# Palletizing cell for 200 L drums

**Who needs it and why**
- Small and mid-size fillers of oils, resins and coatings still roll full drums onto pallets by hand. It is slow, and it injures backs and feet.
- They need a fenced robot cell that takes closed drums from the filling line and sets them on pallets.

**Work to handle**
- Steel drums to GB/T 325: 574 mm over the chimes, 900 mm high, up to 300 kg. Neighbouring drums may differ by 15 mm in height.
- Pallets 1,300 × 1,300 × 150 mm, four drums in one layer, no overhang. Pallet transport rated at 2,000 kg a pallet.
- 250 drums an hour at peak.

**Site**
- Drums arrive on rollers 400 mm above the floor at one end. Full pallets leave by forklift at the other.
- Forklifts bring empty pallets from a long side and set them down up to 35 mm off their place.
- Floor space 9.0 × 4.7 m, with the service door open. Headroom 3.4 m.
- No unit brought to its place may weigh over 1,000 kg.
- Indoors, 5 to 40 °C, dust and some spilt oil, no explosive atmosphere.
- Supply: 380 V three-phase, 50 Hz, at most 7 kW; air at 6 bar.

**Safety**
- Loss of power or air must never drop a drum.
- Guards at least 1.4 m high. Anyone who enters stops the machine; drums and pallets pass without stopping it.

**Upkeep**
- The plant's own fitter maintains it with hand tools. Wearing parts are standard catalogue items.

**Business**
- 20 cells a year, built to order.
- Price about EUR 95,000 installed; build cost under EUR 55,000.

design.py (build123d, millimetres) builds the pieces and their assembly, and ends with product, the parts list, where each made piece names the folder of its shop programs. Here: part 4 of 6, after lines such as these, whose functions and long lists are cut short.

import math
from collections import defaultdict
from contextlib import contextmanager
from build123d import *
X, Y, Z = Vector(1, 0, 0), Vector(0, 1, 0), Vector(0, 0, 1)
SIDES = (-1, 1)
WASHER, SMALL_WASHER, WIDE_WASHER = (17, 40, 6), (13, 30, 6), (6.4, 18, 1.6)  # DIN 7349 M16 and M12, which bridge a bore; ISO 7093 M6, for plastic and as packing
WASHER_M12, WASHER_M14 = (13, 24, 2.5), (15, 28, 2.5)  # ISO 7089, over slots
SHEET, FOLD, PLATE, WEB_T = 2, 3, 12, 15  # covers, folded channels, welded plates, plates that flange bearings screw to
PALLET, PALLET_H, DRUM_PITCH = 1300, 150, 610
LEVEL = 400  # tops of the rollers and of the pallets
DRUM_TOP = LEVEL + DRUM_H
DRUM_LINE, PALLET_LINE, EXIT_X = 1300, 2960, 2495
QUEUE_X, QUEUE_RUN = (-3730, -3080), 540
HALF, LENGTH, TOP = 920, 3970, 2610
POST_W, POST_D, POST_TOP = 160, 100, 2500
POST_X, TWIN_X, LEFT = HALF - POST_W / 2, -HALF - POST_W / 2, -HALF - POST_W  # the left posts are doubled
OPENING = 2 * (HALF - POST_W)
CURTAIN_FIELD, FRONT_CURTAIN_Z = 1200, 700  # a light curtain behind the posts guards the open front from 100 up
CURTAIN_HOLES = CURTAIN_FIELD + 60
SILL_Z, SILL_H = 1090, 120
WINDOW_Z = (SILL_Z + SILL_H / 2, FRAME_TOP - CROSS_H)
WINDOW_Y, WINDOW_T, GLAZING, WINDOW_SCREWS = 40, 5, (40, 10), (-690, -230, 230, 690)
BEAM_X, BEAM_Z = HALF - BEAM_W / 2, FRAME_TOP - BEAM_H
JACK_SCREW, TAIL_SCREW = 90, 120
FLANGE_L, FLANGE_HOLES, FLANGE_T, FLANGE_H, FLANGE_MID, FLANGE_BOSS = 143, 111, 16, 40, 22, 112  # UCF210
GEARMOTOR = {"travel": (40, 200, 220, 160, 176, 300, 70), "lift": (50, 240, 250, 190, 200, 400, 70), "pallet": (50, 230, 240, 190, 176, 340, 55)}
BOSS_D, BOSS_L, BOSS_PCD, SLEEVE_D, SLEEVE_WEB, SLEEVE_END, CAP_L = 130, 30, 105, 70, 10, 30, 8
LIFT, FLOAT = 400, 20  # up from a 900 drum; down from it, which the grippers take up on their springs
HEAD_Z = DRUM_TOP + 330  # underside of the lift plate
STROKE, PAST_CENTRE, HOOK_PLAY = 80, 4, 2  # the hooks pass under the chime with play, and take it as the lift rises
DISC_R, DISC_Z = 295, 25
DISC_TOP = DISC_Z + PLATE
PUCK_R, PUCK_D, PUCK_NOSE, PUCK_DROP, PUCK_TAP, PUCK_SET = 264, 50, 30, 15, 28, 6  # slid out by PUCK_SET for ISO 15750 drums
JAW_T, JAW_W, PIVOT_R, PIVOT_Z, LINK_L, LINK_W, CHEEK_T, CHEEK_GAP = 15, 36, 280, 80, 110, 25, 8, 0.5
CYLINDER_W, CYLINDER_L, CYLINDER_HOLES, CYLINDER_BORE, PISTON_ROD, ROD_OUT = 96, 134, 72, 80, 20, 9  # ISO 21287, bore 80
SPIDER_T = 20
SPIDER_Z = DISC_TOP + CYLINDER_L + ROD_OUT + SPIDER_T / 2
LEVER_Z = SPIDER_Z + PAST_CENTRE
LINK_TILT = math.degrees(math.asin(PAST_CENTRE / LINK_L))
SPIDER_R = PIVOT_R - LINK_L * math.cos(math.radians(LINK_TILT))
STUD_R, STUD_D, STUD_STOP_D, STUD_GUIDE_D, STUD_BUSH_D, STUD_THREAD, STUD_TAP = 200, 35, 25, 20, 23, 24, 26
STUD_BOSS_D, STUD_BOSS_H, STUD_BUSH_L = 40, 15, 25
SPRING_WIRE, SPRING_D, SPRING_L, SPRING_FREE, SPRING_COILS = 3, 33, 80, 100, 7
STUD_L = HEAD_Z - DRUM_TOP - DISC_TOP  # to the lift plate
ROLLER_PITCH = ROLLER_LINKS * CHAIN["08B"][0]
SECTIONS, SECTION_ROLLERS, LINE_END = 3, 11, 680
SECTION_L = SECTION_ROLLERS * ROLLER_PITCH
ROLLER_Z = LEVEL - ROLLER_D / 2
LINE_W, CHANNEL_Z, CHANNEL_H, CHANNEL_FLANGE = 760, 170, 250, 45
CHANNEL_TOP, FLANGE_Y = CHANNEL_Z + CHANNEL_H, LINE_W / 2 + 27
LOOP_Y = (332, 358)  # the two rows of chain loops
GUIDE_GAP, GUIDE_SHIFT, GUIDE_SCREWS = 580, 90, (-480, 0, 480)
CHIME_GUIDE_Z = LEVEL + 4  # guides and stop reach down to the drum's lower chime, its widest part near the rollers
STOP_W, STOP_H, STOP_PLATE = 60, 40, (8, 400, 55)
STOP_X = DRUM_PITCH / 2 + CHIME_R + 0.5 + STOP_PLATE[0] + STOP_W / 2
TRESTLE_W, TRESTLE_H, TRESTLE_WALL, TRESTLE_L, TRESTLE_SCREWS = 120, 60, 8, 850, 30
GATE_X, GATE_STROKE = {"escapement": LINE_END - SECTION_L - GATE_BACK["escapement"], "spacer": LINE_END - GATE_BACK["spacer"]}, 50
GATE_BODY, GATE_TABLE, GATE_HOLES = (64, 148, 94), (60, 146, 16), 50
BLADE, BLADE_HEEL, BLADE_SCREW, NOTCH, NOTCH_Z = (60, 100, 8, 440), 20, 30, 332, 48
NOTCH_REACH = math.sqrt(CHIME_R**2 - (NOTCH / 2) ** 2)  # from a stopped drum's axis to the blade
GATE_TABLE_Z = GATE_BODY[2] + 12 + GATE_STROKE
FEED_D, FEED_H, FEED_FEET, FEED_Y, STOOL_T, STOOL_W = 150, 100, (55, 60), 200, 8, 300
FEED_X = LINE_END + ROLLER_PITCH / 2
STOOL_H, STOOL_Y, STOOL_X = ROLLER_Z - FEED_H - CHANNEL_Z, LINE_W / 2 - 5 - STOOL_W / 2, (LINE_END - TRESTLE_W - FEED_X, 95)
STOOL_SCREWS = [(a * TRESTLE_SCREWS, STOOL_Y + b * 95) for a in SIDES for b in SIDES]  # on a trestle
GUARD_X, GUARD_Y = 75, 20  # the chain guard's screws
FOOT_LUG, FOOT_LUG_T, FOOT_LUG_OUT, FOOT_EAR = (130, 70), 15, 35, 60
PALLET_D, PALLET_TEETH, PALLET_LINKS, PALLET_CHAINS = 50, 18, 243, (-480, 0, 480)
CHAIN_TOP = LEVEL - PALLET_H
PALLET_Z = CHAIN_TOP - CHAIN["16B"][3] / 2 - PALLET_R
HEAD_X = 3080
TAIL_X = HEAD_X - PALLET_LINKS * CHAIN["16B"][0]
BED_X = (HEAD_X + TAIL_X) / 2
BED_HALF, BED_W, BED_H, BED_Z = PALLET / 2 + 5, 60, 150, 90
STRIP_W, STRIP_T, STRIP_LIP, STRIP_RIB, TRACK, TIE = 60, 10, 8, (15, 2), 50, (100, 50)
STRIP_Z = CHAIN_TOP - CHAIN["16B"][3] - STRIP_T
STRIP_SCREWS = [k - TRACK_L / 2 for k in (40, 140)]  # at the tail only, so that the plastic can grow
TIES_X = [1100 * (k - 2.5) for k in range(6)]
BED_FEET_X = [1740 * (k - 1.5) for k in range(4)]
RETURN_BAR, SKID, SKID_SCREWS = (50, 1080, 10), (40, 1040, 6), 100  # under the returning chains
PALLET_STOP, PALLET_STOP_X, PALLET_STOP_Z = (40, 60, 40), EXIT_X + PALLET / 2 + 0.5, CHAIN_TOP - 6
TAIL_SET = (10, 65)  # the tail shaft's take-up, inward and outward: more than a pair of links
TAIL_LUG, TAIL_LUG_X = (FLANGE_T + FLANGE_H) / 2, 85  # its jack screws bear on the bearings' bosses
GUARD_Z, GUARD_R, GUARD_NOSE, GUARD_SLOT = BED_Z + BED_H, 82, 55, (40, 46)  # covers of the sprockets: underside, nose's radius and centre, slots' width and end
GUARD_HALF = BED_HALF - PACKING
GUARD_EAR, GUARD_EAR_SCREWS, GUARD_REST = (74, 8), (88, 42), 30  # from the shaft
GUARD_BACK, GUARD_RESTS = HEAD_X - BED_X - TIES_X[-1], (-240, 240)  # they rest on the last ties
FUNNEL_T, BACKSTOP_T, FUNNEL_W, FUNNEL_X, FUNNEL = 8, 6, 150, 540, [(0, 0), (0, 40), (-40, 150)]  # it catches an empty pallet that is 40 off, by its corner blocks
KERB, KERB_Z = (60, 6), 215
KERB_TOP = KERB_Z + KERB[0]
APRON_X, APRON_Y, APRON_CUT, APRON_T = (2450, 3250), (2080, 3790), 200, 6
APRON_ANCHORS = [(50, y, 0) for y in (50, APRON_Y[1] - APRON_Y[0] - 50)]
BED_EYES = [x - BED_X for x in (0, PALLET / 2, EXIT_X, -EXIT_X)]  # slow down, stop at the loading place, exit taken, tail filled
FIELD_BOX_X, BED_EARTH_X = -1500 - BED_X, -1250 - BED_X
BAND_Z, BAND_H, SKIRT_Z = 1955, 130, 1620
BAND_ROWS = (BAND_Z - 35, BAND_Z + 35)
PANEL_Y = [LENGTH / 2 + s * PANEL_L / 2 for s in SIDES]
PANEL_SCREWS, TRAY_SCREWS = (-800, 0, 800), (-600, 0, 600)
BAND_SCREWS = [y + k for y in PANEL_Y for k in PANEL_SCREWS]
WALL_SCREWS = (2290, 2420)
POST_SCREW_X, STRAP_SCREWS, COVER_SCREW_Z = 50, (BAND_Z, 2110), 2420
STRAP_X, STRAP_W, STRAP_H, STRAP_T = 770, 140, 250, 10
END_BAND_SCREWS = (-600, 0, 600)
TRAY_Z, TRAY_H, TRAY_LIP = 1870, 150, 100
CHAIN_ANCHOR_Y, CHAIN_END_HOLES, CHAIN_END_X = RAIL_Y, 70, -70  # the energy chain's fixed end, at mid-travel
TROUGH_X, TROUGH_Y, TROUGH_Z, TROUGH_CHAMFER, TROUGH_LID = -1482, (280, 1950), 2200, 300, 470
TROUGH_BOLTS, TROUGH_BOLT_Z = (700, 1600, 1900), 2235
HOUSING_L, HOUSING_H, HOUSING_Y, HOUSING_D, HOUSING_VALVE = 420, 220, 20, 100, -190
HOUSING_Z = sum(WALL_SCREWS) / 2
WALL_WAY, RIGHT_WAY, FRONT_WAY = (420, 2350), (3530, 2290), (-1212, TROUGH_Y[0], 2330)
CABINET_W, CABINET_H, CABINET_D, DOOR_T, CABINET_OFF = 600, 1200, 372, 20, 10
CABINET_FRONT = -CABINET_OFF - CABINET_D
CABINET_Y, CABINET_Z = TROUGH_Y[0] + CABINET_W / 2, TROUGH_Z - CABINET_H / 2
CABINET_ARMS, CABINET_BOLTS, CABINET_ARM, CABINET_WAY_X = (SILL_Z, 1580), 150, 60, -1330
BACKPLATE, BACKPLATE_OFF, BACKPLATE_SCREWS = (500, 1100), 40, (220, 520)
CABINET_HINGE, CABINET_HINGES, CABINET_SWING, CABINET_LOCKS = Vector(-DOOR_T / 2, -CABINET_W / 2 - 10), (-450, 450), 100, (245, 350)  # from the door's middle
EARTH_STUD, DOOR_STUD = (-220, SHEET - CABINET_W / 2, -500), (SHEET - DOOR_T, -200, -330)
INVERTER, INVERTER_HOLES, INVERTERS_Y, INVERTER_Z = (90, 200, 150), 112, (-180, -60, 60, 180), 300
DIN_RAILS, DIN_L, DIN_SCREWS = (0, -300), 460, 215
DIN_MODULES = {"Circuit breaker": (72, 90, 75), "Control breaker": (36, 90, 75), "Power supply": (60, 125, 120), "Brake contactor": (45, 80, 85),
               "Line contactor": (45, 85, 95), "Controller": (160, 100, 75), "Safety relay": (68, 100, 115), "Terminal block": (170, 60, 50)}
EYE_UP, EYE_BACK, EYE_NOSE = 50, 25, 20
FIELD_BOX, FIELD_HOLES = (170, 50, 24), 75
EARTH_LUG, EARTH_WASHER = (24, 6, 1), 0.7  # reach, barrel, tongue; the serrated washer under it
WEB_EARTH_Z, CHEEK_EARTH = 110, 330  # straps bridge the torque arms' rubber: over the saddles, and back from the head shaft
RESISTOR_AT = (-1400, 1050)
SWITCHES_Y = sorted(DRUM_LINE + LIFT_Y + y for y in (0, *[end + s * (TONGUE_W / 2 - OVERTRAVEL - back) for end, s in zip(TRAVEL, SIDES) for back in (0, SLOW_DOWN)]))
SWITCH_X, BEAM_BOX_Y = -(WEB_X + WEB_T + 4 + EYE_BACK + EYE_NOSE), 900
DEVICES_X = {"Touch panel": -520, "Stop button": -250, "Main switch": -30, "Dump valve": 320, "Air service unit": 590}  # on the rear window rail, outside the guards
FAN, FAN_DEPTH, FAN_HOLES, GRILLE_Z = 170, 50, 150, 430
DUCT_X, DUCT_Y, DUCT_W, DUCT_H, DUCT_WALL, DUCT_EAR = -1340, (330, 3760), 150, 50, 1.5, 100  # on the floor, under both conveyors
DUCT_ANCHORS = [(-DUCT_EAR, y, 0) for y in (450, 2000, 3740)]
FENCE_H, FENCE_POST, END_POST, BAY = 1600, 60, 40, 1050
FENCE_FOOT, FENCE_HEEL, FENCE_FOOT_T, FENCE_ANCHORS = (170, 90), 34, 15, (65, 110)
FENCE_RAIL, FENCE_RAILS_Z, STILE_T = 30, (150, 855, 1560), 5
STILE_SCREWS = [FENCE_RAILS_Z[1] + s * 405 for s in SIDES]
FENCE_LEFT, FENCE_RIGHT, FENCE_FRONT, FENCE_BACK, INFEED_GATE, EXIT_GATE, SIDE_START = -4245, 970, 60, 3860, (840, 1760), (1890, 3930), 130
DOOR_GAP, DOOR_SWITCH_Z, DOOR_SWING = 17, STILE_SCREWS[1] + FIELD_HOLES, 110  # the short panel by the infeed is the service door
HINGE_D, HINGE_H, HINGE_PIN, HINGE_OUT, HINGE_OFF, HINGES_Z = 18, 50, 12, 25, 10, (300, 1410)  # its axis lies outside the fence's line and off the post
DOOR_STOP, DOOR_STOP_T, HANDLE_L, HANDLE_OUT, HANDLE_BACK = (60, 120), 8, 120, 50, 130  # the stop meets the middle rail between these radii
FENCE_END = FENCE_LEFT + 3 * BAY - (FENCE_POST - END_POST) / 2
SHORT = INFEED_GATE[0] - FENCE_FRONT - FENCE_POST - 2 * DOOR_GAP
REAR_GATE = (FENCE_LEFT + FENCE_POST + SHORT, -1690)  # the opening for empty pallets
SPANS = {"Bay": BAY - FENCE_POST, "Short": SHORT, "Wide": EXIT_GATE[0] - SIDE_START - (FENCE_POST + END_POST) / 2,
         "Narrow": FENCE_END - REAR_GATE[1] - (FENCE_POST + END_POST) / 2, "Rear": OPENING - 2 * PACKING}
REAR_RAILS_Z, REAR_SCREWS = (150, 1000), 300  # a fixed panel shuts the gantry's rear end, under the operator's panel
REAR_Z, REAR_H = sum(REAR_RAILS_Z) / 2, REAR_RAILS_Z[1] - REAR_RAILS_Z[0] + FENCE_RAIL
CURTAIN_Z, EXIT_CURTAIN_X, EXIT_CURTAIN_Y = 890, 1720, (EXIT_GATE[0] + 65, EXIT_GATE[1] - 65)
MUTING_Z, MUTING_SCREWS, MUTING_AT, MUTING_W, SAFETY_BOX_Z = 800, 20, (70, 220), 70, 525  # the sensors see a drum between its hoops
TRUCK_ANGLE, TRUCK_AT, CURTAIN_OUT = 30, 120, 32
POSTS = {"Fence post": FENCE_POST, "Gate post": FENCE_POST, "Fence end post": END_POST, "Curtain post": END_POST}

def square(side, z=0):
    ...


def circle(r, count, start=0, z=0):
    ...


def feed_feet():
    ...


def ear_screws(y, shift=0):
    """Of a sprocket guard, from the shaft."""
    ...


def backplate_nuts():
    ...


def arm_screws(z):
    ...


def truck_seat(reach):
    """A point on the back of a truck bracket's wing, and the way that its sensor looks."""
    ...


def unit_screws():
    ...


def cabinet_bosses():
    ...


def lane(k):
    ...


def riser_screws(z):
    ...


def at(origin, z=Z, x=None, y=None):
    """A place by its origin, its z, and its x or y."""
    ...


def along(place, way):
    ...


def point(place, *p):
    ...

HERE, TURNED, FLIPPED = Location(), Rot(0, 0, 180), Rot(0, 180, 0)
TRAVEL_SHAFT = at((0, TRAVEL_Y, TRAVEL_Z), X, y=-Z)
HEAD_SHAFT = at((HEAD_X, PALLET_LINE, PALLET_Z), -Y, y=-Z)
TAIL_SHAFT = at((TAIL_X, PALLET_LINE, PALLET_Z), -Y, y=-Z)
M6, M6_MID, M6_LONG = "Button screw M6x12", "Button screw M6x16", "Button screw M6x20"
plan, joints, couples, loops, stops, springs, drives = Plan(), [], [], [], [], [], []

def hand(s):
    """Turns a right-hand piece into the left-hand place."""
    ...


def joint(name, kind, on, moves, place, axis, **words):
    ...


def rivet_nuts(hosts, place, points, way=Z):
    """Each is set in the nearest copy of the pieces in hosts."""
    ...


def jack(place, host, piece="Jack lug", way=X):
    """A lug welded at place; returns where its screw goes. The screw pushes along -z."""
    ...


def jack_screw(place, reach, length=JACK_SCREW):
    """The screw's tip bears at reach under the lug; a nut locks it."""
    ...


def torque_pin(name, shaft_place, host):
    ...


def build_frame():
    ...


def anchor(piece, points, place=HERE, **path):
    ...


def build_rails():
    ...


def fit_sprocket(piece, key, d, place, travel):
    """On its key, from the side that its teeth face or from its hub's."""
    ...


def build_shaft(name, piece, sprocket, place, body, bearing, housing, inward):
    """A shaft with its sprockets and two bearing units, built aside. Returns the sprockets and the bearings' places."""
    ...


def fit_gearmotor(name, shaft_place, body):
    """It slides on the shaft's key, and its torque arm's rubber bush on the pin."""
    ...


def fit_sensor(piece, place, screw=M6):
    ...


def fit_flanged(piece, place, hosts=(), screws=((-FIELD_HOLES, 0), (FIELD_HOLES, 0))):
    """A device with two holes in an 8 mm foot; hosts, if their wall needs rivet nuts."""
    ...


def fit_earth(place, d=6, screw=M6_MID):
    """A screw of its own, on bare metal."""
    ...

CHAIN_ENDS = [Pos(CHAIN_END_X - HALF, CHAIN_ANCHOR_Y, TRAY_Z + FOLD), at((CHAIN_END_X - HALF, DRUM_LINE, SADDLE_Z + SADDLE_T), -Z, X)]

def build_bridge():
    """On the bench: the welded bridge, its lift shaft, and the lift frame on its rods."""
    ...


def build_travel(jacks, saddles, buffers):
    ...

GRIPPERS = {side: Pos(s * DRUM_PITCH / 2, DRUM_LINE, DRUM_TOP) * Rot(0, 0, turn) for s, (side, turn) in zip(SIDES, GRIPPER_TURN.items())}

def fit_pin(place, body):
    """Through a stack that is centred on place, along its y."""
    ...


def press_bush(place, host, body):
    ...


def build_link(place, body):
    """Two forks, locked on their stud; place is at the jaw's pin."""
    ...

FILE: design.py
def build_gripper(side):
    place, body, piston = GRIPPERS[side], f"{side} gripper", f"{side} piston"
    cheeks = [Pos(0, s * (JAW_T / 2 + CHEEK_GAP + CHEEK_T / 2), 0) for s in SIDES]
    arms = [place * Rot(0, 0, 120 * k) for k in range(3)]
    with plan.group(body, -Z, 400, body):
        disc = plan.put("Gripper disc", place * Pos(0, 0, DISC_Z))
        for arm in arms:
            for cheek in cheeks:
                plan.put("Jaw lug", arm * Pos(PIVOT_R, 0, PIVOT_Z) * cheek, weld=[disc])
        pair = plan.unit("Grip cylinder", "Grip piston", place * Pos(0, 0, DISC_TOP), piston, Z)
        plan.fasten("Cap screw M10x25", place, square(CYLINDER_HOLES, DISC_Z), -Z)
        for p in circle(PUCK_R, 3, 60):
            plan.put("Centring pad", place * Pos(p), -Z, 50)
        plan.fasten("Cap screw M10x35", place, circle(PUCK_R, 3, 60, DISC_TOP))
        with plan.group(f"{side} spider", Z, 100, piston):
            spider = plan.put("Spider", place * Pos(0, 0, SPIDER_Z))
            for arm in arms:
                press_bush(arm * Pos(SPIDER_R, 0, SPIDER_Z), spider, piston)
        plan.fasten("Cap screw M12x35", place, [(0, 0, SPIDER_Z + SPIDER_T / 2)], body=piston)
        joint(f"{side} float", "slide", "lift", body, place * Pos(circle(STUD_R, 3, 60, HEAD_Z - DRUM_TOP)[0]), Z, range=[0, FLOAT])
        joint(f"{side} grip", "slide", body, piston, place * Pos(0, 0, DISC_TOP + CYLINDER_L), Z, range=[0, STROKE])
        for k, arm in enumerate(arms, 1):
            jaw_body, link_body = f"{side} jaw {k}", f"{side} link {k}"
            pivot, lever, eye = arm * Pos(PIVOT_R, 0, PIVOT_Z), arm * Pos(PIVOT_R, 0, LEVER_Z), arm * Pos(SPIDER_R, 0, SPIDER_Z)
            with plan.group(jaw_body, along(arm, X), 100, jaw_body):
                jaw = plan.put("Jaw", pivot)
                for seat in (pivot, lever):
                    press_bush(seat, jaw, jaw_body)
            fit_pin(pivot, body)
            build_link(lever * Rot(0, -LINK_TILT, 0), link_body)
            for seat in (lever, eye):
                fit_pin(seat, link_body)
            joint(jaw_body, "hinge", body, jaw_body, pivot, Y)
            joint(link_body, "hinge", jaw_body, link_body, lever, Y)
            loops.append({"between": [link_body, piston], "at": point(eye, 0, 0, 0), "axis": list(along(eye, Y))})
        for p in circle(STUD_R, 3, 60, DISC_TOP):
            stud, seat = plan.put("Hanger stud", place * Pos(p)), place * Pos(p) * Pos(0, 0, STUD_L - SPRING_L)
            spring = plan.put("Float spring", seat, Z, 150)
            springs.append({"copy": spring, "from": [body, point(seat, 0, 0, 0)], "to": ["lift", point(seat, 0, 0, SPRING_L)]})
        plan.fasten("Cap screw M12x30", place, circle(STUD_R, 3, 60, DISC_Z), -Z)
    for p in circle(STUD_R, 3, 60, DISC_TOP + STUD_L + PLATE + STUD_BOSS_H):
        washer = plan.put("Small washer", place * Pos(p), Z, 40, body)
        plan.fasten("Lock nut M12", place * Pos(p), [(0, 0, SMALL_WASHER[2])], body=body)
    stops.extend({"joint": f"{side} float", "at": end, "between": copies} for end, copies in ((0, [washer, f"Stud boss-{len(plan.places['Hanger stud'])}"]), (FLOAT, [stud, "Lift plate-1"])))
    stops.extend({"joint": f"{side} grip", "at": end, "between": pair} for end in (0, STROKE))
    drives.append({"joint": f"{side} grip", "by": pair, "rated": 2500, "peak": 2800, "speed": 80})


LINE = Pos(0, DRUM_LINE, 0)
SECTION_X = [LINE_END - SECTION_L * (k + 0.5) for k in range(SECTIONS)]
TRESTLES_X = sorted([LINE_END - TRESTLE_W / 2, LINE_END - SECTION_L, LINE_END - 2 * SECTION_L, LINE_END - SECTIONS * SECTION_L + TRESTLE_W / 2, *GATE_X.values()], reverse=True)
GATES = {name: LINE * Pos(x, 0, CHANNEL_Z) for name, x in GATE_X.items()}
FEED = LINE * Pos(FEED_X, 0, ROLLER_Z)
# They see the first drum, the second, the hollow between two drums at the escapement, and a full queue
DRUM_EYES = [at((x, DRUM_LINE + FLANGE_Y, CHANNEL_TOP + FOLD), Z, -Y) for x in (SECTION_X[0] + GUIDE_SCREWS[2], SECTION_X[0], SECTION_X[1] + GUIDE_SCREWS[2], SECTION_X[2])]
LINE_EARTH = LINE * Pos(TRESTLES_X[2] + STOOL_SCREWS[0][0], STOOL_SCREWS[0][1], CHANNEL_Z) * Rot(0, 0, -90)
anchored = []


def fit_foot(lug, ear, fixed, floor=0):
    """Screwed into its lug from below, and locked; a fixed one is anchored once its conveyor is aligned."""
    place = at((lug.position.X, lug.position.Y, floor), Z, ear)
    plan.put("Levelling foot", place, -Z, 80, mounted=fixed)
    plan.fasten("Nut M16", lug, [(0, 0, FOOT_LUG_T)], travel=70)
    anchored.extend([point(place, FOOT_EAR, 0, 0)] * fixed)


def fit_gate(name):
    place, body = GATES[name], f"{name} blade"
    pair = plan.unit("Gate cylinder", "Gate table", place, body, Z)
    plan.fasten("Cap screw M10x20", place, [(0, s * GATE_HOLES, -TRESTLE_WALL) for s in SIDES], -Z, travel=90)
    blade = place * Pos(-BLADE_HEEL, 0, GATE_TABLE_Z + GATE_TABLE[2])
    plan.put("Gate blade", blade, body=body)
    plan.fasten("Cap screw M8x20", blade, [(BLADE_SCREW, s * GATE_HOLES, BLADE[2]) for s in SIDES], body=body)
    joint(name, "slide", "frame", body, place * Pos(0, 0, GATE_BODY[2]), Z, range=[-GATE_STROKE, 0])
    stops.extend({"joint": name, "at": end, "between": pair} for end in (-GATE_STROKE, 0))
    drives.append({"joint": name, "by": pair, "rated": 1000, "peak": 1170, "speed": 150})


def build_drum_line():
    for n, x in enumerate(TRESTLES_X, 1):
        with plan.group(f"trestle {n}"):
            trestle = plan.put("Trestle", LINE * Pos(x, 0, CHANNEL_Z))
            lugs = [at((x, DRUM_LINE + s * (TRESTLE_L / 2 + FOOT_LUG_OUT), CHANNEL_Z - TRESTLE_H - FOOT_LUG_T), Z, Y * -s) for s in SIDES]
            for lug in lugs:
                plan.put("Foot lug", lug, -Z, weld=[trestle])
            for lug in lugs:
                fit_foot(lug, along(lug, -X), n in (1, len(TRESTLES_X)))
            for name in GATES:
                if x == GATE_X[name]:
                    fit_gate(name)
    for x in SECTION_X:
        for s in SIDES:
            plan.put("Roller channel", LINE * Pos(x, s * LINE_W / 2, CHANNEL_Z) * hand(s))
    plan.fasten("Hex bolt M8x16", LINE, [(x + a * TRESTLE_SCREWS, b * FLANGE_Y, CHANNEL_Z + FOLD) for x in TRESTLES_X for a in SIDES for b in SIDES])
    fit_earth(LINE_EARTH, 8, "Cap screw M8x12")
    stool = LINE * Pos(FEED_X, 0, CHANNEL_Z)
    plan.put("Motor stool", stool)
    plan.fasten("Cap screw M8x16", LINE, [(TRESTLES_X[0] + x, y, CHANNEL_Z + STOOL_T) for x, y in STOOL_SCREWS], travel=120)
    wheel = at((FEED_X, DRUM_LINE + LOOP_Y[0], ROLLER_Z), Y, y=Z)
    with plan.group("feed drive"):
        motor = [plan.note("Feed gearmotor", FEED), plan.note("Feed shaft", wheel, "feed shaft")]
        plan.step(motor, Z)
        plan.body = "feed shaft"
        driver = fit_sprocket("Feed sprocket", "Key 25 short", 25, wheel, (Y, 60))
    for s in SIDES:
        plan.fasten("Hex bolt M8x20", FEED, [(x, y, 12 - FEED_H) for x, y, _ in feed_feet() if x * s > 0], travel=22, then=[X * (60 * s)])
    joint("drum feed", "hinge", "frame", "feed shaft", wheel, Z)
    rollers, before = [], "drum feed"
    for k in range(SECTIONS * SECTION_ROLLERS):
        x, body = FEED_X - ROLLER_PITCH * (k + 1), f"roller {k + 1}"
        place = at((x, DRUM_LINE, ROLLER_Z), Y, y=Z * (1 if k % 2 else -1))
        rollers.append(plan.unit("Roller axle", "Roller", place, body, Z, 150)[1])
        joint(body, "hinge", "frame", body, place, Z)
    for s in SIDES:
        plan.fasten("Hex bolt M10x20", LINE, [(FEED_X - ROLLER_PITCH * k, s * (LINE_W / 2 + FOLD), ROLLER_Z) for k in range(1, len(rollers) + 1)], Y * s)
    for k, roller in enumerate(rollers):
        loop = plan.wind("Roller chain", at((FEED_X - ROLLER_PITCH * k, DRUM_LINE + LOOP_Y[k % 2], ROLLER_Z), Y * (-1 if k % 2 else 1), -X))
        couples.append({"follows": f"roller {k + 1}", "drive": before, "between": [roller, driver], "belt": loop})
        driver, before = roller, f"roller {k + 1}"
    guard = stool * Pos(0, LOOP_Y[0], STOOL_H)
    plan.put("Chain guard", guard)
    plan.fasten(M6, guard, [(GUARD_X, s * GUARD_Y, SHEET) for s in SIDES])
    screws = [(x + k, DRUM_LINE + s * FLANGE_Y) for x in SECTION_X for k in GUIDE_SCREWS for s in SIDES]
    rivet_nuts(["Roller channel"], HERE, [(*p, CHANNEL_TOP) for p in screws])
    for s, piece in zip(SIDES, ("Near entry guide", "Far entry guide")):
        *guides, entry = (LINE * Pos(x - GUIDE_SHIFT, s * GUIDE_GAP / 2, CHANNEL_TOP) for x in SECTION_X)
        for guide in guides:
            plan.put("Side guide", guide * hand(s))
        plan.put(piece, entry)
    eyes = [tuple(eye.position)[:2] for eye in DRUM_EYES]
    plan.fasten(M6_MID, HERE, [(*p, CHANNEL_TOP + FOLD) for p in screws if min(math.dist(p, eye) for eye in eyes) > 1])
    for eye in DRUM_EYES:
        fit_sensor("Photo-eye", eye, M6_MID)
    stop = LINE * Pos(STOP_X, 0, CHANNEL_TOP)
    with plan.group("end stop"):
        tube = plan.put("Drum stop", stop)
        plan.put("Stop plate", LINE * Pos(STOP_X - STOP_W / 2 - STOP_PLATE[0], 0, CHIME_GUIDE_Z), -X, weld=[tube])
    plan.fasten("Cap screw M8x20", stop, [(0, s * FLANGE_Y, 4) for s in SIDES])
    plan.fasten("Nut M8", stop, [(0, s * FLANGE_Y, -FOLD) for s in SIDES], -Z)
    drives.append({"joint": "drum feed", "by": motor, "rated": 100, "peak": 160, "speed": 290})


BED = Pos(BED_X, PALLET_LINE, 0)
PALLET_EYES = [at((BED_X + x, PALLET_LINE - BED_HALF + BED_W, BED_Z + BED_H - 45), Y, Z) for x in BED_EYES]
BED_BOX = at((BED_X + FIELD_BOX_X, PALLET_LINE - BED_HALF, BED_Z + 60), -Y, X)
BED_EARTHS = BED_BOX * Pos(BED_EARTH_X - FIELD_BOX_X, 0, 0), at((HEAD_X - CHEEK_EARTH, PALLET_LINE - BED_HALF - WEB_T, PALLET_Z), -Y, -X)


def pack(place, points, way, side):
    """Washers on the face at points, which looks along way; they slide into the gap from side."""
    plan.step([plan.note("Wide washer", place * at(p, way)) for p in points], along(place, side), 60)


def fit_guard(piece, place, shift):
    """Welded to its two ears; it slides in between the cheeks, over the sprockets."""
    with plan.group(piece.lower(), along(place, X), 600):
        guard = plan.put(piece, place)
        for s in SIDES:
            plan.put("Guard ear", place * Pos(shift, s * (GUARD_HALF - GUARD_EAR[1] / 2), 0), along(place, Y) * s, 30, weld=[guard])
    for s in SIDES:
        pack(place, ear_screws(s * BED_HALF, shift), Y * -s, X)
        plan.fasten("Cap screw M6x25", place, ear_screws(s * (BED_HALF + WEB_T), shift), Y * s)
    plan.fasten(M6, place, [(-GUARD_BACK, y, GUARD_Z + FOLD - PALLET_Z) for y in GUARD_RESTS], travel=20)


def build_pallet_line():
    jacks, tails = [], []
    with plan.group("bed", Z, 150):
        beams = [plan.put("Bed beam", BED * Pos(0, BED_W / 2 - BED_HALF, BED_Z))]
        ties = [plan.put("Bed tie", BED * Pos(x, 0, STRIP_Z - TRACK - TIE[1] / 2), Y, weld=beams) for x in TIES_X]
        beams.append(plan.put("Bed beam", BED * Pos(0, BED_HALF - BED_W / 2, BED_Z), Y, weld=ties))
        for y in PALLET_CHAINS:
            plan.put("Chain track", BED * Pos(0, y, STRIP_Z - TRACK / 2), weld=ties)
        for end in (0, -1):
            for y in GUARD_RESTS:
                plan.put("Guard rest", BED * Pos(TIES_X[end], y, GUARD_Z), weld=[ties[end]])
        lugs, welded = [], defaultdict(list)
        for s, beam in zip(SIDES, beams):
            y = PALLET_LINE + s * (BED_HALF + WEB_T / 2)
            kerb = plan.put("Pallet kerb", BED * Pos(0, s * (BED_HALF + KERB[1] / 2), KERB_Z + KERB[0] / 2), Y * s, weld=[beam])
            head = plan.put("Head cheek", Pos(HEAD_X, y, PALLET_Z), Y * s, weld=[beam])
            plan.put("Pallet stop", Pos(PALLET_STOP_X, PALLET_LINE + s * (BED_HALF - PALLET_STOP[1] / 2), PALLET_STOP_Z), weld=[head])
            if s < 0:
                torque_pin("pallet", HEAD_SHAFT, head)
            tails.append(plan.put("Tail cheek", Pos(TAIL_X, y, PALLET_Z) * TURNED, Y * s, weld=[beam]))
            jacks.append(jack(at((TAIL_X + TAIL_LUG_X, PALLET_LINE + s * (BED_HALF - TAIL_LUG), PALLET_Z), X, Y * -s), tails[-1], "Tail lug"))
            for k, host in zip(SIDES, (tails[-1], kerb)):
                plan.put("Pallet guide", Pos(k * FUNNEL_X - EXIT_X, PALLET_LINE + s * BED_HALF, KERB_TOP) * hand(-s), weld=[host])
            for x in BED_FEET_X:
                lugs.append(at((BED_X + x, PALLET_LINE + s * (BED_HALF - BED_W - FOOT_LUG_OUT), BED_Z - FOOT_LUG_T), Z, Y * s))
                welded[x].append(plan.put("Foot lug", lugs[-1], -Z, weld=[beam]))
        plan.put("Backstop", Pos(-PALLET_STOP_X, PALLET_LINE, KERB_TOP) * Rot(0, 0, -90), weld=tails)
        bars = [BED * Pos(x, 0, BED_Z - FOOT_LUG_T) for x in BED_FEET_X]
        for bar, pair in zip(bars, welded.values()):
            plan.put("Return bar", bar, -Z, weld=pair)
        for bar in bars:
            plan.put("Return skid", bar, X, 100)
            plan.fasten("Countersunk screw M6x16", bar, [(0, s * SKID_SCREWS, SKID[2] - 0.1) for s in SIDES])
        for k, lug in enumerate(lugs):
            fit_foot(lug, X, k % 2 == 0, APRON_T * (lug.position.X > APRON_X[0]))
        for eye in PALLET_EYES:
            rivet_nuts(["Bed beam"], eye, [(0, 0, 0)])
            fit_sensor("Photo-eye", eye, M6_MID)
        for y in PALLET_CHAINS:
            strip = BED * Pos(0, y, STRIP_Z)
            rivet_nuts(["Chain track"], strip, [(x, 0, 0) for x in STRIP_SCREWS])
            plan.put("Wear strip", strip)
            plan.fasten("Countersunk screw M6x25", strip, [(x, 0, STRIP_T + STRIP_RIB[1] - 0.1) for x in STRIP_SCREWS])
        fit_flanged("Field box", BED_BOX, ["Bed beam"])
        rivet_nuts(["Bed beam"], BED_EARTHS[0], [(0, 0, 0)])
        for place in BED_EARTHS:
            fit_earth(place)
    with plan.group("head shaft", X, 250):
        drivers, units = build_shaft("pallet", "Head shaft", "Pallet sprocket", HEAD_SHAFT, "head shaft", BED_HALF - FLANGE_MID, "Flange bearing", True)
    for unit in units:
        plan.fasten("Hex bolt M14x30", unit, square(FLANGE_HOLES, FLANGE_T - FLANGE_MID), travel=55)
    with plan.group("tail shaft", -X, 300):
        idlers, units = build_shaft("tail", "Tail shaft", "Pallet sprocket", TAIL_SHAFT, "tail shaft", BED_HALF - FLANGE_MID, "Flange bearing", True)
    for unit, place in zip(units, jacks):
        plan.fasten("Hex bolt M14x50", unit, square(FLANGE_HOLES, FLANGE_T - FLANGE_MID), travel=80)
        for piece, z in (("Washer M14", 0), ("Nut M14", WASHER_M14[2])):
            plan.fasten(piece, unit, square(FLANGE_HOLES, -FLANGE_MID - WEB_T - z), -Z)
        jack_screw(place, TAIL_LUG_X - FLANGE_BOSS / 2, TAIL_SCREW)
    chains = [plan.wind("Pallet chain", at((HEAD_X, PALLET_LINE - y, PALLET_Z), -Y, -X)) for y in PALLET_CHAINS]
    fit_guard("End guard", Pos(HEAD_X, PALLET_LINE, PALLET_Z), 0)
    fit_guard("Tail guard", Pos(TAIL_X, PALLET_LINE, PALLET_Z) * TURNED, TAIL_SET[1])
    motor = fit_gearmotor("pallet", HEAD_SHAFT, "head shaft")
    joint("pallet feed", "hinge", "frame", "head shaft", HEAD_SHAFT, -Z)
    joint("tail shaft", "hinge", "frame", "tail shaft", TAIL_SHAFT, -Z)
    couples.extend({"follows": "tail shaft", "drive": "pallet feed", "between": [idler, driver], "belt": chain} for idler, driver, chain in zip(idlers, drivers, chains))
    drives.append({"joint": "pallet feed", "by": motor, "rated": 450, "peak": 680, "speed": 116})
    return chains


BEAM_BOX = at((-BEAM_X, BEAM_BOX_Y, BEAM_Z), -Z, Y)
TRAVEL_SWITCHES = [at((SWITCH_X, y, BEAM_Z), -Z, X) for y in SWITCHES_Y]
CABINET = Pos(LEFT, CABINET_Y, CABINET_Z)
PLATE_FACE = CABINET * at((-BACKPLATE_OFF - FOLD, 0, 0), -X, y=Z)
MODULES = [("Circuit breaker", 0, -168), ("Line contactor", 0, -105), ("Control breaker", 0, -60), ("Power supply", 0, -5), *[("Brake contactor", 0, 60 + 55 * k) for k in range(3)],
           ("Controller", 1, -124), ("Safety relay", 1, -6), ("Terminal block", 1, 117)]
HOUSING = Pos(LEFT - SHEET, HOUSING_Y, HOUSING_Z)
GATE_VALVE = HOUSING * Pos(HOUSING_VALVE, HOUSING_D / 2, SHEET - HOUSING_H / 2) * Rot(0, 0, 90)
DEVICES = {piece: at((x, LENGTH, SILL_Z), Y, y=Z) for piece, x in DEVICES_X.items()}
RESISTOR = Pos(*RESISTOR_AT, TROUGH_Z + SHEET)
FRAME_EARTHS = [at((s * OPENING / 2, y, WALL_SCREWS[0]), X * -s, Y * -s) for s, y in zip(SIDES, (POST_D / 2, LENGTH - POST_D / 2))]
FRONT_SEATS = [at((s * POST_X, POST_D, FRONT_CURTAIN_Z), Y, X * s) for s in SIDES]

FRONT_CURTAINS = [at(point(seat, EYE_BACK, 0, CURTAIN_OUT), along(seat, -X), y=Z) for seat in FRONT_SEATS]
CURTAIN_SCREWS = [(0, s * CURTAIN_HOLES / 2) for s in SIDES]
CABINET_DOOR = CABINET * Pos(CABINET_FRONT, 0, 0)
CABINET_FAN = CABINET_DOOR * at((SHEET - DOOR_T, 0, -GRILLE_Z), X, Y)


def build_hood():
    for y in PANEL_Y:
        plan.put("Cable tray", Pos(-HALF, y, TRAY_Z), -X)
        plan.fasten(M6, HERE, [(-HALF - FOLD, y + k, BAND_Z) for k in TRAY_SCREWS], -X)
    rivet_nuts(["Cable tray"], HERE, [(LEFT, y, z) for y in BAND_SCREWS for z in BAND_ROWS], -X)
    rivet_nuts(["Cable tray"], CHAIN_ENDS[0], square(CHAIN_END_HOLES))
    for place in FRAME_EARTHS:
        fit_earth(place)
    plan.put("Energy chain end", CHAIN_ENDS[0], Z, 150)
    plan.fasten(M6_MID, CHAIN_ENDS[0] * Pos(0, 0, 4), square(CHAIN_END_HOLES))
    for place in TRAVEL_SWITCHES:
        fit_sensor("Limit switch", place)
    fit_flanged("Safety box", BEAM_BOX)
    for s, x, piece in ((-1, LEFT, "Left wall"), (1, HALF, "Right wall")):
        with plan.group(piece.lower(), X * s):
            wall = plan.put(piece, Pos(x - SHEET * (s < 0), 0, 0))
            plan.put("Wall rim", Pos(x, LENGTH / 2, TOP) * hand(s) * FLIPPED, X * -s, weld=[wall])  # stitch welded
        plan.fasten(M6, HERE, [(x + s * SHEET, y, z) for y in (LENGTH - POST_D / 2, POST_D / 2)[:1 + (s > 0)] for z in WALL_SCREWS], X * s)
        for y in PANEL_Y:
            plan.put("Skirt", Pos(x, y, SKIRT_Z) * hand(s), X * s)
        plan.put("Side band", Pos(x + s * 1.5 * SHEET, 0, BAND_Z) * Rot(0, 0, 90), X * s)
        plan.fasten(M6 if s > 0 else M6_MID, HERE, [(x + s * 2 * SHEET, y, z) for y in BAND_SCREWS for z in BAND_ROWS], X * s)
    for s, y, pane in ((1, 0, "Window"), (-1, LENGTH, "Rear window")):
        out = Y * -s
        window = at((0, y + s * (WINDOW_Y + WINDOW_T), sum(WINDOW_Z) / 2), out, X)
        plan.put(pane, window, out)
        seats = [(x, k * (WINDOW_Z[1] - WINDOW_Z[0] - GLAZING[0]) / 2, WINDOW_T) for x in WINDOW_SCREWS for k in SIDES]
        plan.fasten("Wide washer", window, seats)
        plan.fasten(M6_MID, window * Pos(0, 0, WIDE_WASHER[2]), seats)
        plan.put("End cover", Pos((HALF + LEFT) / 2, y, 0) * hand(s), out)
        plan.fasten(M6, HERE, [(x, y - s * SHEET, COVER_SCREW_Z) for x in (POST_X + POST_SCREW_X, TWIN_X - POST_SCREW_X)], out)
        for piece in ("Left band", "Middle band", "Right band"):
            plan.put(piece, Pos(0, y - s * 1.5 * SHEET, BAND_Z), out)
        plan.fasten(M6, HERE, [(x, y - s * 2 * SHEET, BAND_Z) for x in (TWIN_X - POST_SCREW_X, -POST_X - POST_SCREW_X, *END_BAND_SCREWS, POST_X + POST_SCREW_X)], out)
        for k in SIDES:
            plan.put("Cover strap", Pos(k * (POST_X - POST_SCREW_X), y - s * (SHEET + STRAP_T / 2), BAND_Z) * hand(k), out)
        plan.fasten(M6_LONG, HERE, [(k * (POST_X - POST_SCREW_X), y - s * (SHEET + STRAP_T), z) for k in SIDES for z in STRAP_SCREWS], out)
    drives.append({"joint": "travel", "by": fit_gearmotor("travel", TRAVEL_SHAFT, "travel shaft"), "rated": 1600, "peak": 2400, "speed": 610, "brake": True})
    with plan.group("valve housing", -X):
        rim = plan.put("Housing rim", HOUSING)
        plan.put("Housing face", HOUSING, -Y, weld=[rim])
        plan.put("Valve island", GATE_VALVE, Y)
        plan.fasten(M6, GATE_VALVE * Pos(0, 0, -SHEET), unit_screws(), -Z)
    plan.fasten(M6, HERE, [(LEFT - 2 * SHEET, POST_D / 2, z) for z in WALL_SCREWS], -X, travel=20)


def build_controls():
    plan.put("Grommet", at((LEFT, *WALL_WAY), -X), -X, 30, snap=["Left wall-1"])
    plan.put("Small grommet", at((HALF + SHEET, *RIGHT_WAY), -X), -X, 30, snap=["Right wall-1"])
    with plan.group("enclosure", -X):
        cabinet = plan.put("Cabinet", CABINET)
        for s in SIDES:
            plan.put("Grommet", at((CABINET_WAY_X, CABINET_Y, CABINET_Z + s * (CABINET_H / 2 - SHEET)), Z * s), Z * s, 30, snap=[cabinet])
    plan.fasten("Hex bolt M8x20", HERE, [(LEFT - CABINET_OFF - SHEET, CABINET_Y + s * CABINET_BOLTS, z) for s in SIDES for z in CABINET_ARMS], -X)
    with plan.group("switchgear", -X, 450):
        plan.put("Backplate", PLATE_FACE * Pos(0, 0, -FOLD))
        rivet_nuts(["Backplate"], PLATE_FACE, [(x, y, 0) for x, y in backplate_nuts()])
        for x in INVERTERS_Y:
            plan.put("Inverter", PLATE_FACE * Pos(x, INVERTER_Z, 0), -X)
        plan.fasten(M6_MID, PLATE_FACE, [(x, INVERTER_Z + s * INVERTER_HOLES, 4) for x in INVERTERS_Y for s in SIDES])
        rails = [plan.put("DIN rail", PLATE_FACE * Pos(0, y, 0), -X) for y in DIN_RAILS]
        for piece, row, x in MODULES:
            plan.put(piece, PLATE_FACE * Pos(x, DIN_RAILS[row], 0), along(PLATE_FACE, X), 500, clamp=[rails[row]])
        plan.fasten(M6, PLATE_FACE, [(s * DIN_SCREWS, y, 1) for y in DIN_RAILS for s in SIDES])
    plan.fasten(M6, CABINET * Pos(-FOLD, 0, 0), cabinet_bosses(), -X)
    with plan.group("cabinet door", Z, 25, "cabinet door", [X * -400]):
        door = plan.put("Cabinet door", CABINET_DOOR)
        plan.put("Cabinet fan", CABINET_FAN, X)
        plan.fasten(M6, CABINET_FAN, square(FAN_HOLES, -SHEET), -Z)
    joint("cabinet door", "hinge", "frame", "cabinet door", CABINET_DOOR * Pos(CABINET_HINGE + Z * CABINET_HINGES[0]), Z, range=[0, CABINET_SWING], lifts_off=True)
    stops.extend({"joint": "cabinet door", "at": end, "between": [door, cabinet]} for end in (0, CABINET_SWING))
    with plan.group("trough", Z, 500):
        trough = plan.put("Trough", Pos(TROUGH_X, TROUGH_Y[0], TROUGH_Z))
        front = plan.put("Trough front", Pos(TROUGH_X, TROUGH_Y[0], TROUGH_Z), -Y, weld=[trough])
        plan.put("Small grommet", at(FRONT_WAY, -Y), -Y, 30, snap=[front])
        plan.put("Braking resistor", RESISTOR)
        plan.fasten(M6, RESISTOR * Pos(0, 0, -SHEET), unit_screws(), -Z)
    plan.fasten(M6, HERE, [(LEFT, y, TROUGH_BOLT_Z) for y in TROUGH_BOLTS], X)
    plan.fasten("Nut M6", HERE, [(LEFT - 2 * SHEET, y, TROUGH_BOLT_Z) for y in TROUGH_BOLTS], -X)
    for piece, place in DEVICES.items():
        fit_flanged(piece, place)
    for seat, place in zip(FRONT_SEATS, FRONT_CURTAINS):
        for bracket in (seat * Pos(p) for p in CURTAIN_SCREWS):
            plan.put("Curtain bracket", bracket, Y, 60)
            plan.fasten(M6, bracket, [(0, 0, FOLD)], travel=20)
        plan.put("Light curtain", place, along(place, Z), 100)
        plan.fasten("Cap screw M6x12", place, [(x, y, 8) for x, y in CURTAIN_SCREWS])


def build_duct():
    """It slides in under both conveyors."""
    duct, riser = Pos(DUCT_X, 0, 0), Pos(CABINET_WAY_X, CABINET_Y, DUCT_H)
    plan.put("Floor duct", duct, -Y, LENGTH, mounted=True)
    anchor("Anchor M10", DUCT_ANCHORS, duct)
    plan.put("Riser duct", riser, -X)
    plan.fasten(M6, riser, riser_screws(FOLD))


def on_post(post, out, z, size=FENCE_POST, **way):
    """A place on a post's face."""
    return at(Vector(*post, z) + out * (size / 2), out, **way)


INFEED_POSTS, REAR_POSTS, EXIT_POSTS = [(FENCE_LEFT, y) for y in INFEED_GATE], [(x, FENCE_BACK) for x in REAR_GATE], [(EXIT_CURTAIN_X, y) for y in EXIT_CURTAIN_Y]
CURTAINS = {name: [on_post(post, way * -s, CURTAIN_Z, size, y=Z) for s, post in zip(SIDES, posts)]
            for name, posts, way, size in (("infeed", INFEED_POSTS, Y, FENCE_POST), ("rear", REAR_POSTS, X, FENCE_POST), ("exit", EXIT_POSTS, Y, END_POST))}
SAFETY_BOXES = {"infeed": on_post(INFEED_POSTS[1], X, SAFETY_BOX_Z, x=Z), "rear": on_post(REAR_POSTS[1], -Y, SAFETY_BOX_Z, x=Z), "exit": on_post(EXIT_POSTS[0], -X, SAFETY_BOX_Z, END_POST, x=Z)}
# Two sensors before the infeed curtain and two behind it; two before the exit curtain
MUTING_ARMS = [*[on_post(INFEED_POSTS[1], X * s, MUTING_Z, x=-Y) for s in SIDES], on_post(EXIT_POSTS[0], -X, MUTING_Z, END_POST, x=Y)]
TRUCK_BRACKETS = [on_post(post, Y, MUTING_Z, x=X * s) for s, post in zip(SIDES, REAR_POSTS)]
STOP_BUTTONS = {name: on_post(post, out, DOOR_SWITCH_Z, x=up) for name, post, out, up in (
    ("infeed", INFEED_POSTS[0], -X, Z), ("rear", REAR_POSTS[1], Y, Z), ("exit", (FENCE_RIGHT + 2 * BAY, EXIT_GATE[0]), Y, -Z), ("inside", (FENCE_LEFT + 2 * BAY, FENCE_FRONT), Y, -Z))}
DOOR_SWITCH = on_post(INFEED_POSTS[0], X, DOOR_SWITCH_Z, x=Z)


def build_panel(name, kind, place, body=None, stile="Stile", levels=FENCE_RAILS_Z):
    """Welded; its mesh lies toward the y of place, into the cell. Returns the stiles and the rails."""
    half, way = (SPANS[kind] - STILE_T) / 2, along(place, Y)
    with plan.group(name, -way, 200, body):
        stiles = [plan.put(stile, place * Pos(-half, 0, 0))]
        rails = [plan.put(f"{kind} rail", place * Pos(0, 0, z - place.position.Z), along(place, X), 100, weld=stiles) for z in levels]
        stiles.append(plan.put(stile, place * Pos(half, 0, 0), along(place, X), 100, weld=rails))
        plan.put(f"{kind} mesh", place * at((0, FENCE_RAIL / 2, 0), Y, X), way, 100, weld=rails)
    return stiles, rails


def build_rear_panel():
    rear = at((0, LENGTH - POST_D / 2, REAR_Z), Z, y=-Y)
    build_panel("rear panel", "Rear", rear, stile="Rear stile", levels=REAR_RAILS_Z)
    for s in SIDES:
        pack(rear, [(s * OPENING / 2, 0, k * REAR_SCREWS) for k in SIDES], X * -s, -Y)
        plan.fasten(M6, rear, [(s * (SPANS["Rear"] / 2 - STILE_T), 0, k * REAR_SCREWS) for k in SIDES], X * -s)


def build_door(post):
    """It opens outward on two lift-off hinges, which are welded on last, with its handle and its stop."""
    axis = Pos(FENCE_LEFT - HINGE_OUT, FENCE_FRONT + FENCE_POST / 2 + HINGE_OFF, 0)
    place = at((FENCE_LEFT, (FENCE_FRONT + INFEED_GATE[0]) / 2, FENCE_RAILS_Z[1]), Z, y=X)
    switch = fit_flanged("Door switch", DOOR_SWITCH, POSTS)
    stiles, rails = build_panel("service door", "Short", place, "door")
    plan.put("Door handle", place * at((HANDLE_BACK - SHORT / 2, -FENCE_RAIL / 2, 0), -Y, X), -X, 100, "door", weld=[rails[1]])
    for z in HINGES_Z:
        pin, socket = plan.unit("Hinge pin", "Hinge socket", axis * Pos(0, 0, z), "door", -X, 100)
        plan.joins += [[pin, post, "weld"], [socket, stiles[1], "weld"]]
    stop = plan.put("Door stop", axis * Pos(0, 0, FENCE_RAILS_Z[1]), -X, 100, weld=[post])
    joint("door", "hinge", "frame", "door", axis * Pos(0, 0, HINGES_Z[0]), Z, range=[0, DOOR_SWING], lifts_off=True)
    stops.extend([{"joint": "door", "at": 0, "between": [stiles[0], switch]}, {"joint": "door", "at": DOOR_SWING, "between": [rails[1], stop]}])


def fit_arm(piece, place, sensor, seats, way):
    """A bracket on a post, and its sensors, which look along way."""
    rivet_nuts(POSTS, place, arm_screws(0))
    with plan.group(f"{piece.lower()} {len(plan.places[piece]) + 1}", along(place, Z), 100):
        plan.put(piece, place)
        plan.fasten(sensor, place, seats, -way, travel=25)
    plan.fasten(M6_MID, place, arm_screws(FOLD), travel=20)


def build_fence():
    left = [FENCE_LEFT + BAY * k for k in range(3)]
    right = [FENCE_RIGHT + BAY * k for k in range(3)]
    # Posts: kind, place, the way that the foot points, and the way that the post's +x face looks
    posts = [("Fence post", (x, y), way, way) for xs, y, way in ((left, FENCE_FRONT, Y), (left[:1], FENCE_BACK, -Y), (right, EXIT_GATE[0], Y), (right, EXIT_GATE[1], -Y)) for x in xs]
    posts += [("Fence post", (FENCE_LEFT, INFEED_GATE[1] + BAY), X, X)]
    posts += [("Gate post", post, Y * s, X) for s, post in zip(SIDES, INFEED_POSTS)] + [("Gate post", post, -Y, -Y) for post in REAR_POSTS]
    posts += [("Fence end post", post, way, way) for post, way in (((FENCE_END, FENCE_FRONT), -X), ((FENCE_END, FENCE_BACK), -X), ((FENCE_RIGHT, SIDE_START), Y))]
    posts += [("Curtain post", post, -X, -X) for post in EXIT_POSTS]
    for n, (kind, (x, y), way, face) in enumerate(posts, 1):
        foot = at((x, y, 0), Z, way) * Pos((FENCE_POST - POSTS[kind]) / 2, 0, 0)
        with plan.group(f"fence post {n}", Z, 10):
            plate = plan.put("Fence foot", foot, mounted=True)
            post = plan.put(kind, at((x, y, FENCE_FOOT_T), Z, face), weld=[plate])
            plan.put("Fence post cap" if POSTS[kind] == FENCE_POST else "Fence end post cap", Pos(x, y, FENCE_H - 3), Z, 30, press=[post])
        anchor("Anchor M12", [(k, 0, 0) for k in FENCE_ANCHORS], foot)
    # Panels: kind, middle, and the way into the cell
    panels = [("Bay", x + BAY / 2, y, way) for xs, y, way in ((left, FENCE_FRONT, Y), (right[:2], EXIT_GATE[0], Y), (right[:2], EXIT_GATE[1], -Y)) for x in xs]
    panels += [("Bay", FENCE_LEFT, INFEED_GATE[1] + BAY * k, X) for k in (0.5, 1.5)]
    panels += [("Short", (FENCE_LEFT + REAR_GATE[0]) / 2, FENCE_BACK, -Y), ("Narrow", FENCE_END - (END_POST + SPANS["Narrow"]) / 2, FENCE_BACK, -Y)]
    panels += [("Wide", FENCE_RIGHT, SIDE_START + (END_POST + SPANS["Wide"]) / 2, -X)]
    for n, (kind, x, y, way) in enumerate(panels, 1):
        place, half = at((x, y, FENCE_RAILS_Z[1]), Z, y=way), SPANS[kind] / 2
        for s in SIDES:
            rivet_nuts(POSTS, place, [(s * half, 0, z - FENCE_RAILS_Z[1]) for z in STILE_SCREWS], X * -s)
        build_panel(f"fence panel {n}", kind, place)
        for s in SIDES:
            plan.fasten(M6_MID, place, [(s * (half - STILE_T), 0, z - FENCE_RAILS_Z[1]) for z in STILE_SCREWS], X * -s)
    build_door("Fence post-1")
    for pair in CURTAINS.values():
        for place in pair:
            fit_flanged("Light curtain", place, POSTS, CURTAIN_SCREWS)
    for piece, places in (("Safety box", SAFETY_BOXES), ("Stop button", STOP_BUTTONS)):
        for place in places.values():
            fit_flanged(piece, place, POSTS)
    for place in MUTING_ARMS:
        fit_arm("Muting arm", place, "Muting sensor", [(EYE_BACK, 0, z) for z in MUTING_AT], X)
    seat, way = truck_seat(TRUCK_AT)
    for place in TRUCK_BRACKETS:
        fit_arm("Truck bracket", place, "Truck sensor", [seat], way)


def load_work(chains):
    """The drums and pallets that are passing through."""
    raised = {name: [0, 0, LIFT] for body, names in plan.bodies.items() if body == "lift" or body.startswith(tuple(GRIPPERS)) for name in names}
    lowered = {name: [0, 0, -GATE_STROKE] for gate in GATES for name in plan.bodies[f"{gate} blade"]}
    for s, side in reversed([*zip(SIDES, GRIPPERS)]):
        plan.step([plan.note("Drum", Pos(s * DRUM_PITCH / 2, DRUM_LINE, LEVEL), f"{side} gripper")], -X, 6000, aside={**raised, **lowered})
    for n, x in enumerate((GATE_X["escapement"] - BLADE_HEEL - NOTCH_REACH - 0.5, *QUEUE_X[::-1]), 1):
        plan.put("Drum", Pos(x, DRUM_LINE, LEVEL), -X, 4000, body=f"queued drum {n}")
        joint(f"queued drum {n}", "slide", "frame", f"queued drum {n}", Pos(x, DRUM_LINE, LEVEL), X, range=[0, QUEUE_RUN], loose=True, after={"escapement": -GATE_STROKE, **{f"queued drum {k}": QUEUE_RUN for k in range(1, n)}})
    for x, rows, body in ((0, (1,), "frame"), (EXIT_X, SIDES, "pallet")):
        pallet = plan.put("Pallet", Pos(x, PALLET_LINE, CHAIN_TOP), Z, 100, body=body, rests=chains if body == "frame" else [])
        for b in rows:
            for a in SIDES:
                plan.put("Drum", Pos(x + a * DRUM_PITCH / 2, PALLET_LINE + b * DRUM_PITCH / 2, LEVEL), Z, 50, body=body, rests=[pallet])
    joint("full pallet", "slide", "frame", "pallet", Pos(EXIT_X, PALLET_LINE, CHAIN_TOP), X, range=[PALLET - EXIT_X, 0], loose=True)


def build():
    jacks = build_frame()
    buffers = build_rails()
    build_travel(jacks, build_bridge(), buffers)
    for side in GRIPPERS:
        build_gripper(side)
    with plan.group("drum conveyor", -X, 6000):
        build_drum_line()
    apron = Pos(APRON_X[0], APRON_Y[0], 0)
    plan.put("Apron", apron, X, mounted=True)
    anchor("Anchor M10", APRON_ANCHORS, apron)
    with plan.group("pallet conveyor", -X, 6000):
        chains = build_pallet_line()
    for p in anchored:
        anchor("Anchor M10", [p], travel=600, then=[X * 800])
    build_duct()
    build_hood()
    build_rear_panel()
    build_controls()
    build_fence()
    load_work(chains)


def placed(piece, shape):
    return [place * shape for place in plan.places[piece]]


# ================================================================ cables and hoses
POWER, SIGNAL, AIR, EARTH = "black rubber", "#3c3e40 plastic", "#2f5f9e plastic", "#6f9a2a plastic"
BEND = 5  # radius, in diameters
CHAIN_SLOTS = {"motor": (-12, -10), "air": (12, -10), "brake": (-14, 12), "encoder": (0, 12), "bus": (14, 12)}  # in the energy chain
CHAIN_MID = 26.5  # of the passage, over an end bracket's foot
RISER_Y, DUCT_LANE, DUCT_OUT = 190, (16, 14), 200  # where the hoses climb the front post; the duct's lanes, across and up; where leads rise beside it
cables = []


def cable(d, finish, *stretches):
    """A stretch is a body and the corners of the way on it; between two stretches the cable hangs free. Ties are left out"""
    through = []
    for body, *corners in stretches:
        corners = [Vector(p) for p in corners]
        legs = [b - a for a, b in zip(corners, corners[1:])]
        room = [leg.length * (0.96 if k in (0, len(legs) - 1) else 0.48) for k, leg in enumerate(legs)]
        points = [(corners[0], legs[0])]
        for k, (u, v) in enumerate(zip(legs, legs[1:])):
            cut = min(BEND * d * math.tan(math.radians(u.get_angle(v)) / 2), room[k], room[k + 1])
            if cut > 1:
                points += [(corners[k + 1] - u.normalized() * cut, u), (corners[k + 1] + v.normalized() * cut, v)]
        points += [(corners[-1], legs[-1])] * (legs[-1].length > 1.1)  # a leg of 1 only gives a direction
        through += [[body, [round(c, 1) for c in p], [round(c, 4) for c in way.normalized()]] for p, way in points]
    cables.append({"d": d, "finish": finish, "through": through})


def spot(place, *p):
    return Vector(point(place, *p))


def terminal(piece, x, top=False, n=1):
    """On the front of a module in the cabinet."""
    place = plan.places[piece][n - 1]
    if piece == "Inverter":
        return spot(place, x, -40 if top else -80, INVERTER[2])
    _, h, d = DIN_MODULES[piece]
    return spot(place, x, (h / 2 - 7.5) * (1 if top else -1), 0.7 * d)


def leave(start, k, z):
    """From a terminal, up or down lane k of the cabinet's grommet to the height z."""
    a, b = lane(k)
    x, y = CABINET_WAY_X + a, CABINET_Y + b
    return [start, (x, start.Y, start.Z), (x, y, start.Z + math.copysign(140, z - start.Z)), (x, y, z)]


def into_tray(k, x, z):
    """From the trough through the left wall, and down to the cable tray's side."""
    a, b = lane(k)
    y, level = WALL_WAY[0] + b, WALL_WAY[1] + a
    return [(LEFT - 110, y, level), (LEFT + 70, y, level), (LEFT + 70, y, z + 150), (x, y + 150, z)]


def to_hood(start, k, x, z):
    return leave(start, k, WALL_WAY[1] + lane(k)[0]) + into_tray(k, x, z)


def in_duct(k, y):
    """Lane k of the floor duct: three layers of eight."""
    return Vector(DUCT_X + DUCT_LANE[0] * (k % 8 - 3.5), y, DUCT_H / 2 + DUCT_LANE[1] * (k // 8 - 1))


def to_floor(start, k, y):
    """Down the riser, and along the duct to y."""
    return [*leave(start, k, in_duct(k, y).Z), in_duct(k, CABINET_Y + math.copysign(220, y - CABINET_Y)), in_duct(k, y)]


def socket(box, k, out=60):
    """Into a field box."""
    x, y = 25 * (k % 5 - 2), 12 * SIDES[k // 5]
    return [spot(box, x, y, FIELD_BOX[2] + 16 + out), spot(box, x, y, FIELD_BOX[2] + 16)]


def plug(bracket, out=45):
    """Out of a sensor."""
    return [spot(bracket, EYE_BACK - 50, 0, EYE_UP), spot(bracket, EYE_BACK - 50 - out, 0, EYE_UP)]


def lug_end(place, out=60):
    """Into an earth lug."""
    reach, barrel, t = EARTH_LUG
    return [spot(place, reach + k, 0, EARTH_WASHER + (barrel + t) / 2) for k in (out, 0)]


def motor_box(name, across):
    """The gearbox's side of a right-angle gearmotor's terminal box, in the gearmotor's own axes."""
    _, length, _, width, d, motor, offset = GEARMOTOR[name]
    return length / 2 + 0.3 * motor - 45, -offset + (d / 2 + 8) * (-1 if name == "lift" else 1), BOSS_L + width / 2 + across


def wire_cabinet():
    def jumper(d, finish, a, b):
        x = CABINET_WAY_X - 50 - 3 * (len(cables) % 16)
        cable(d, finish, ("frame", a, (x, a.Y, a.Z), (x, b.Y, b.Z), b))

    def to_door(d, finish, start, z, *end):
        """In a loop that hangs beside the hinges."""
        x, y = CABINET_FRONT + LEFT + 45, CABINET_Y - CABINET_W / 2 + 70
        cable(d, finish, ("frame", start, (x + 40, start.Y, start.Z), (x + 40, y + 90, z + 400), (x + 40, y, z + 400), (x + 40, y, z + 300)), ("cabinet door", (x, y + 30, z + 60), (x, y + 30, z), *end))

    for d, finish, start, k, x in ((8, POWER, terminal("Inverter", -25, True, 2), 3, 0), (5, SIGNAL, terminal("Line contactor", 12, True), 7, 25), (6, EARTH, terminal("Terminal block", 58, True), 11, -25)):
        cable(d, finish, ("frame", *leave(start, k, TROUGH_Z + 110), spot(RESISTOR, x, -220, 20), spot(RESISTOR, x, -130, 20)))
    jumper(8, POWER, terminal("Inverter", 0, n=2), terminal("Inverter", 0, n=3))
    jumper(10, POWER, terminal("Circuit breaker", -15), terminal("Line contactor", -10, True))
    jumper(10, POWER, terminal("Line contactor", -10), terminal("Terminal block", -70, True))
    jumper(8, POWER, terminal("Circuit breaker", 15), terminal("Control breaker", 0, True))
    jumper(6, POWER, terminal("Control breaker", -10), terminal("Power supply", 0, True))
    for piece in ("Controller", "Safety relay"):
        jumper(5, SIGNAL, terminal("Power supply", 15 if piece == "Controller" else -15), terminal(piece, -12, True))
    jumper(5, SIGNAL, terminal("Safety relay", -28, True), terminal("Controller", 25, True))  # bus
    jumper(5, SIGNAL, terminal("Safety relay", -20, True), terminal("Controller", 0, True))  # the valves' 24 V
    jumper(5, SIGNAL, terminal("Safety relay", 28, True), terminal("Line contactor", 12))
    for n in range(1, 5):
        jumper(8, POWER, terminal("Terminal block", 20 * n - 60, True), terminal("Inverter", -25, n=n))
        jumper(5, SIGNAL, terminal("Controller", 10 * n + 30, True), terminal("Inverter", 0, True, n))
        jumper(5, SIGNAL, terminal("Safety relay", 6 * n - 8, True), terminal("Inverter", 25, True, n))
    for n, inverter, supply in ((1, 2, terminal("Control breaker", 0)), (2, 2, terminal("Brake contactor", 0, True)), (3, 3, terminal("Control breaker", 10))):
        jumper(6, POWER, supply, terminal("Brake contactor", 10, n=n))
        jumper(5, SIGNAL, terminal("Inverter", 10 * n - 45, True, inverter) - Z * 15, terminal("Brake contactor", -10, n=n))  # the coil, through the inverter's brake relay
        jumper(5, SIGNAL, terminal("Brake contactor", 15, True, n), terminal("Safety relay", 6 * n - 36))  # the mirror contact
    fan, stud = spot(CABINET_FAN, 0, FAN / 2, FAN_DEPTH - 10), spot(CABINET_DOOR, *DOOR_STUD) + X * 15
    to_door(4, SIGNAL, terminal("Power supply", 0), fan.Z + 70, fan + Z * 70, fan)
    to_door(6, EARTH, terminal("Terminal block", 78, True), stud.Z, stud)
    earth, stud = terminal("Terminal block", 70), spot(CABINET, *EARTH_STUD) + Y * 15
    cable(6, EARTH, ("frame", earth, (stud.X, earth.Y, earth.Z), stud + Y * 90, stud))
    cable(6, EARTH, ("frame", *to_hood(terminal("Terminal block", 70, True), 15, LEFT + 70, TRAY_Z)[:-2], *lug_end(FRAME_EARTHS[0], 200)))
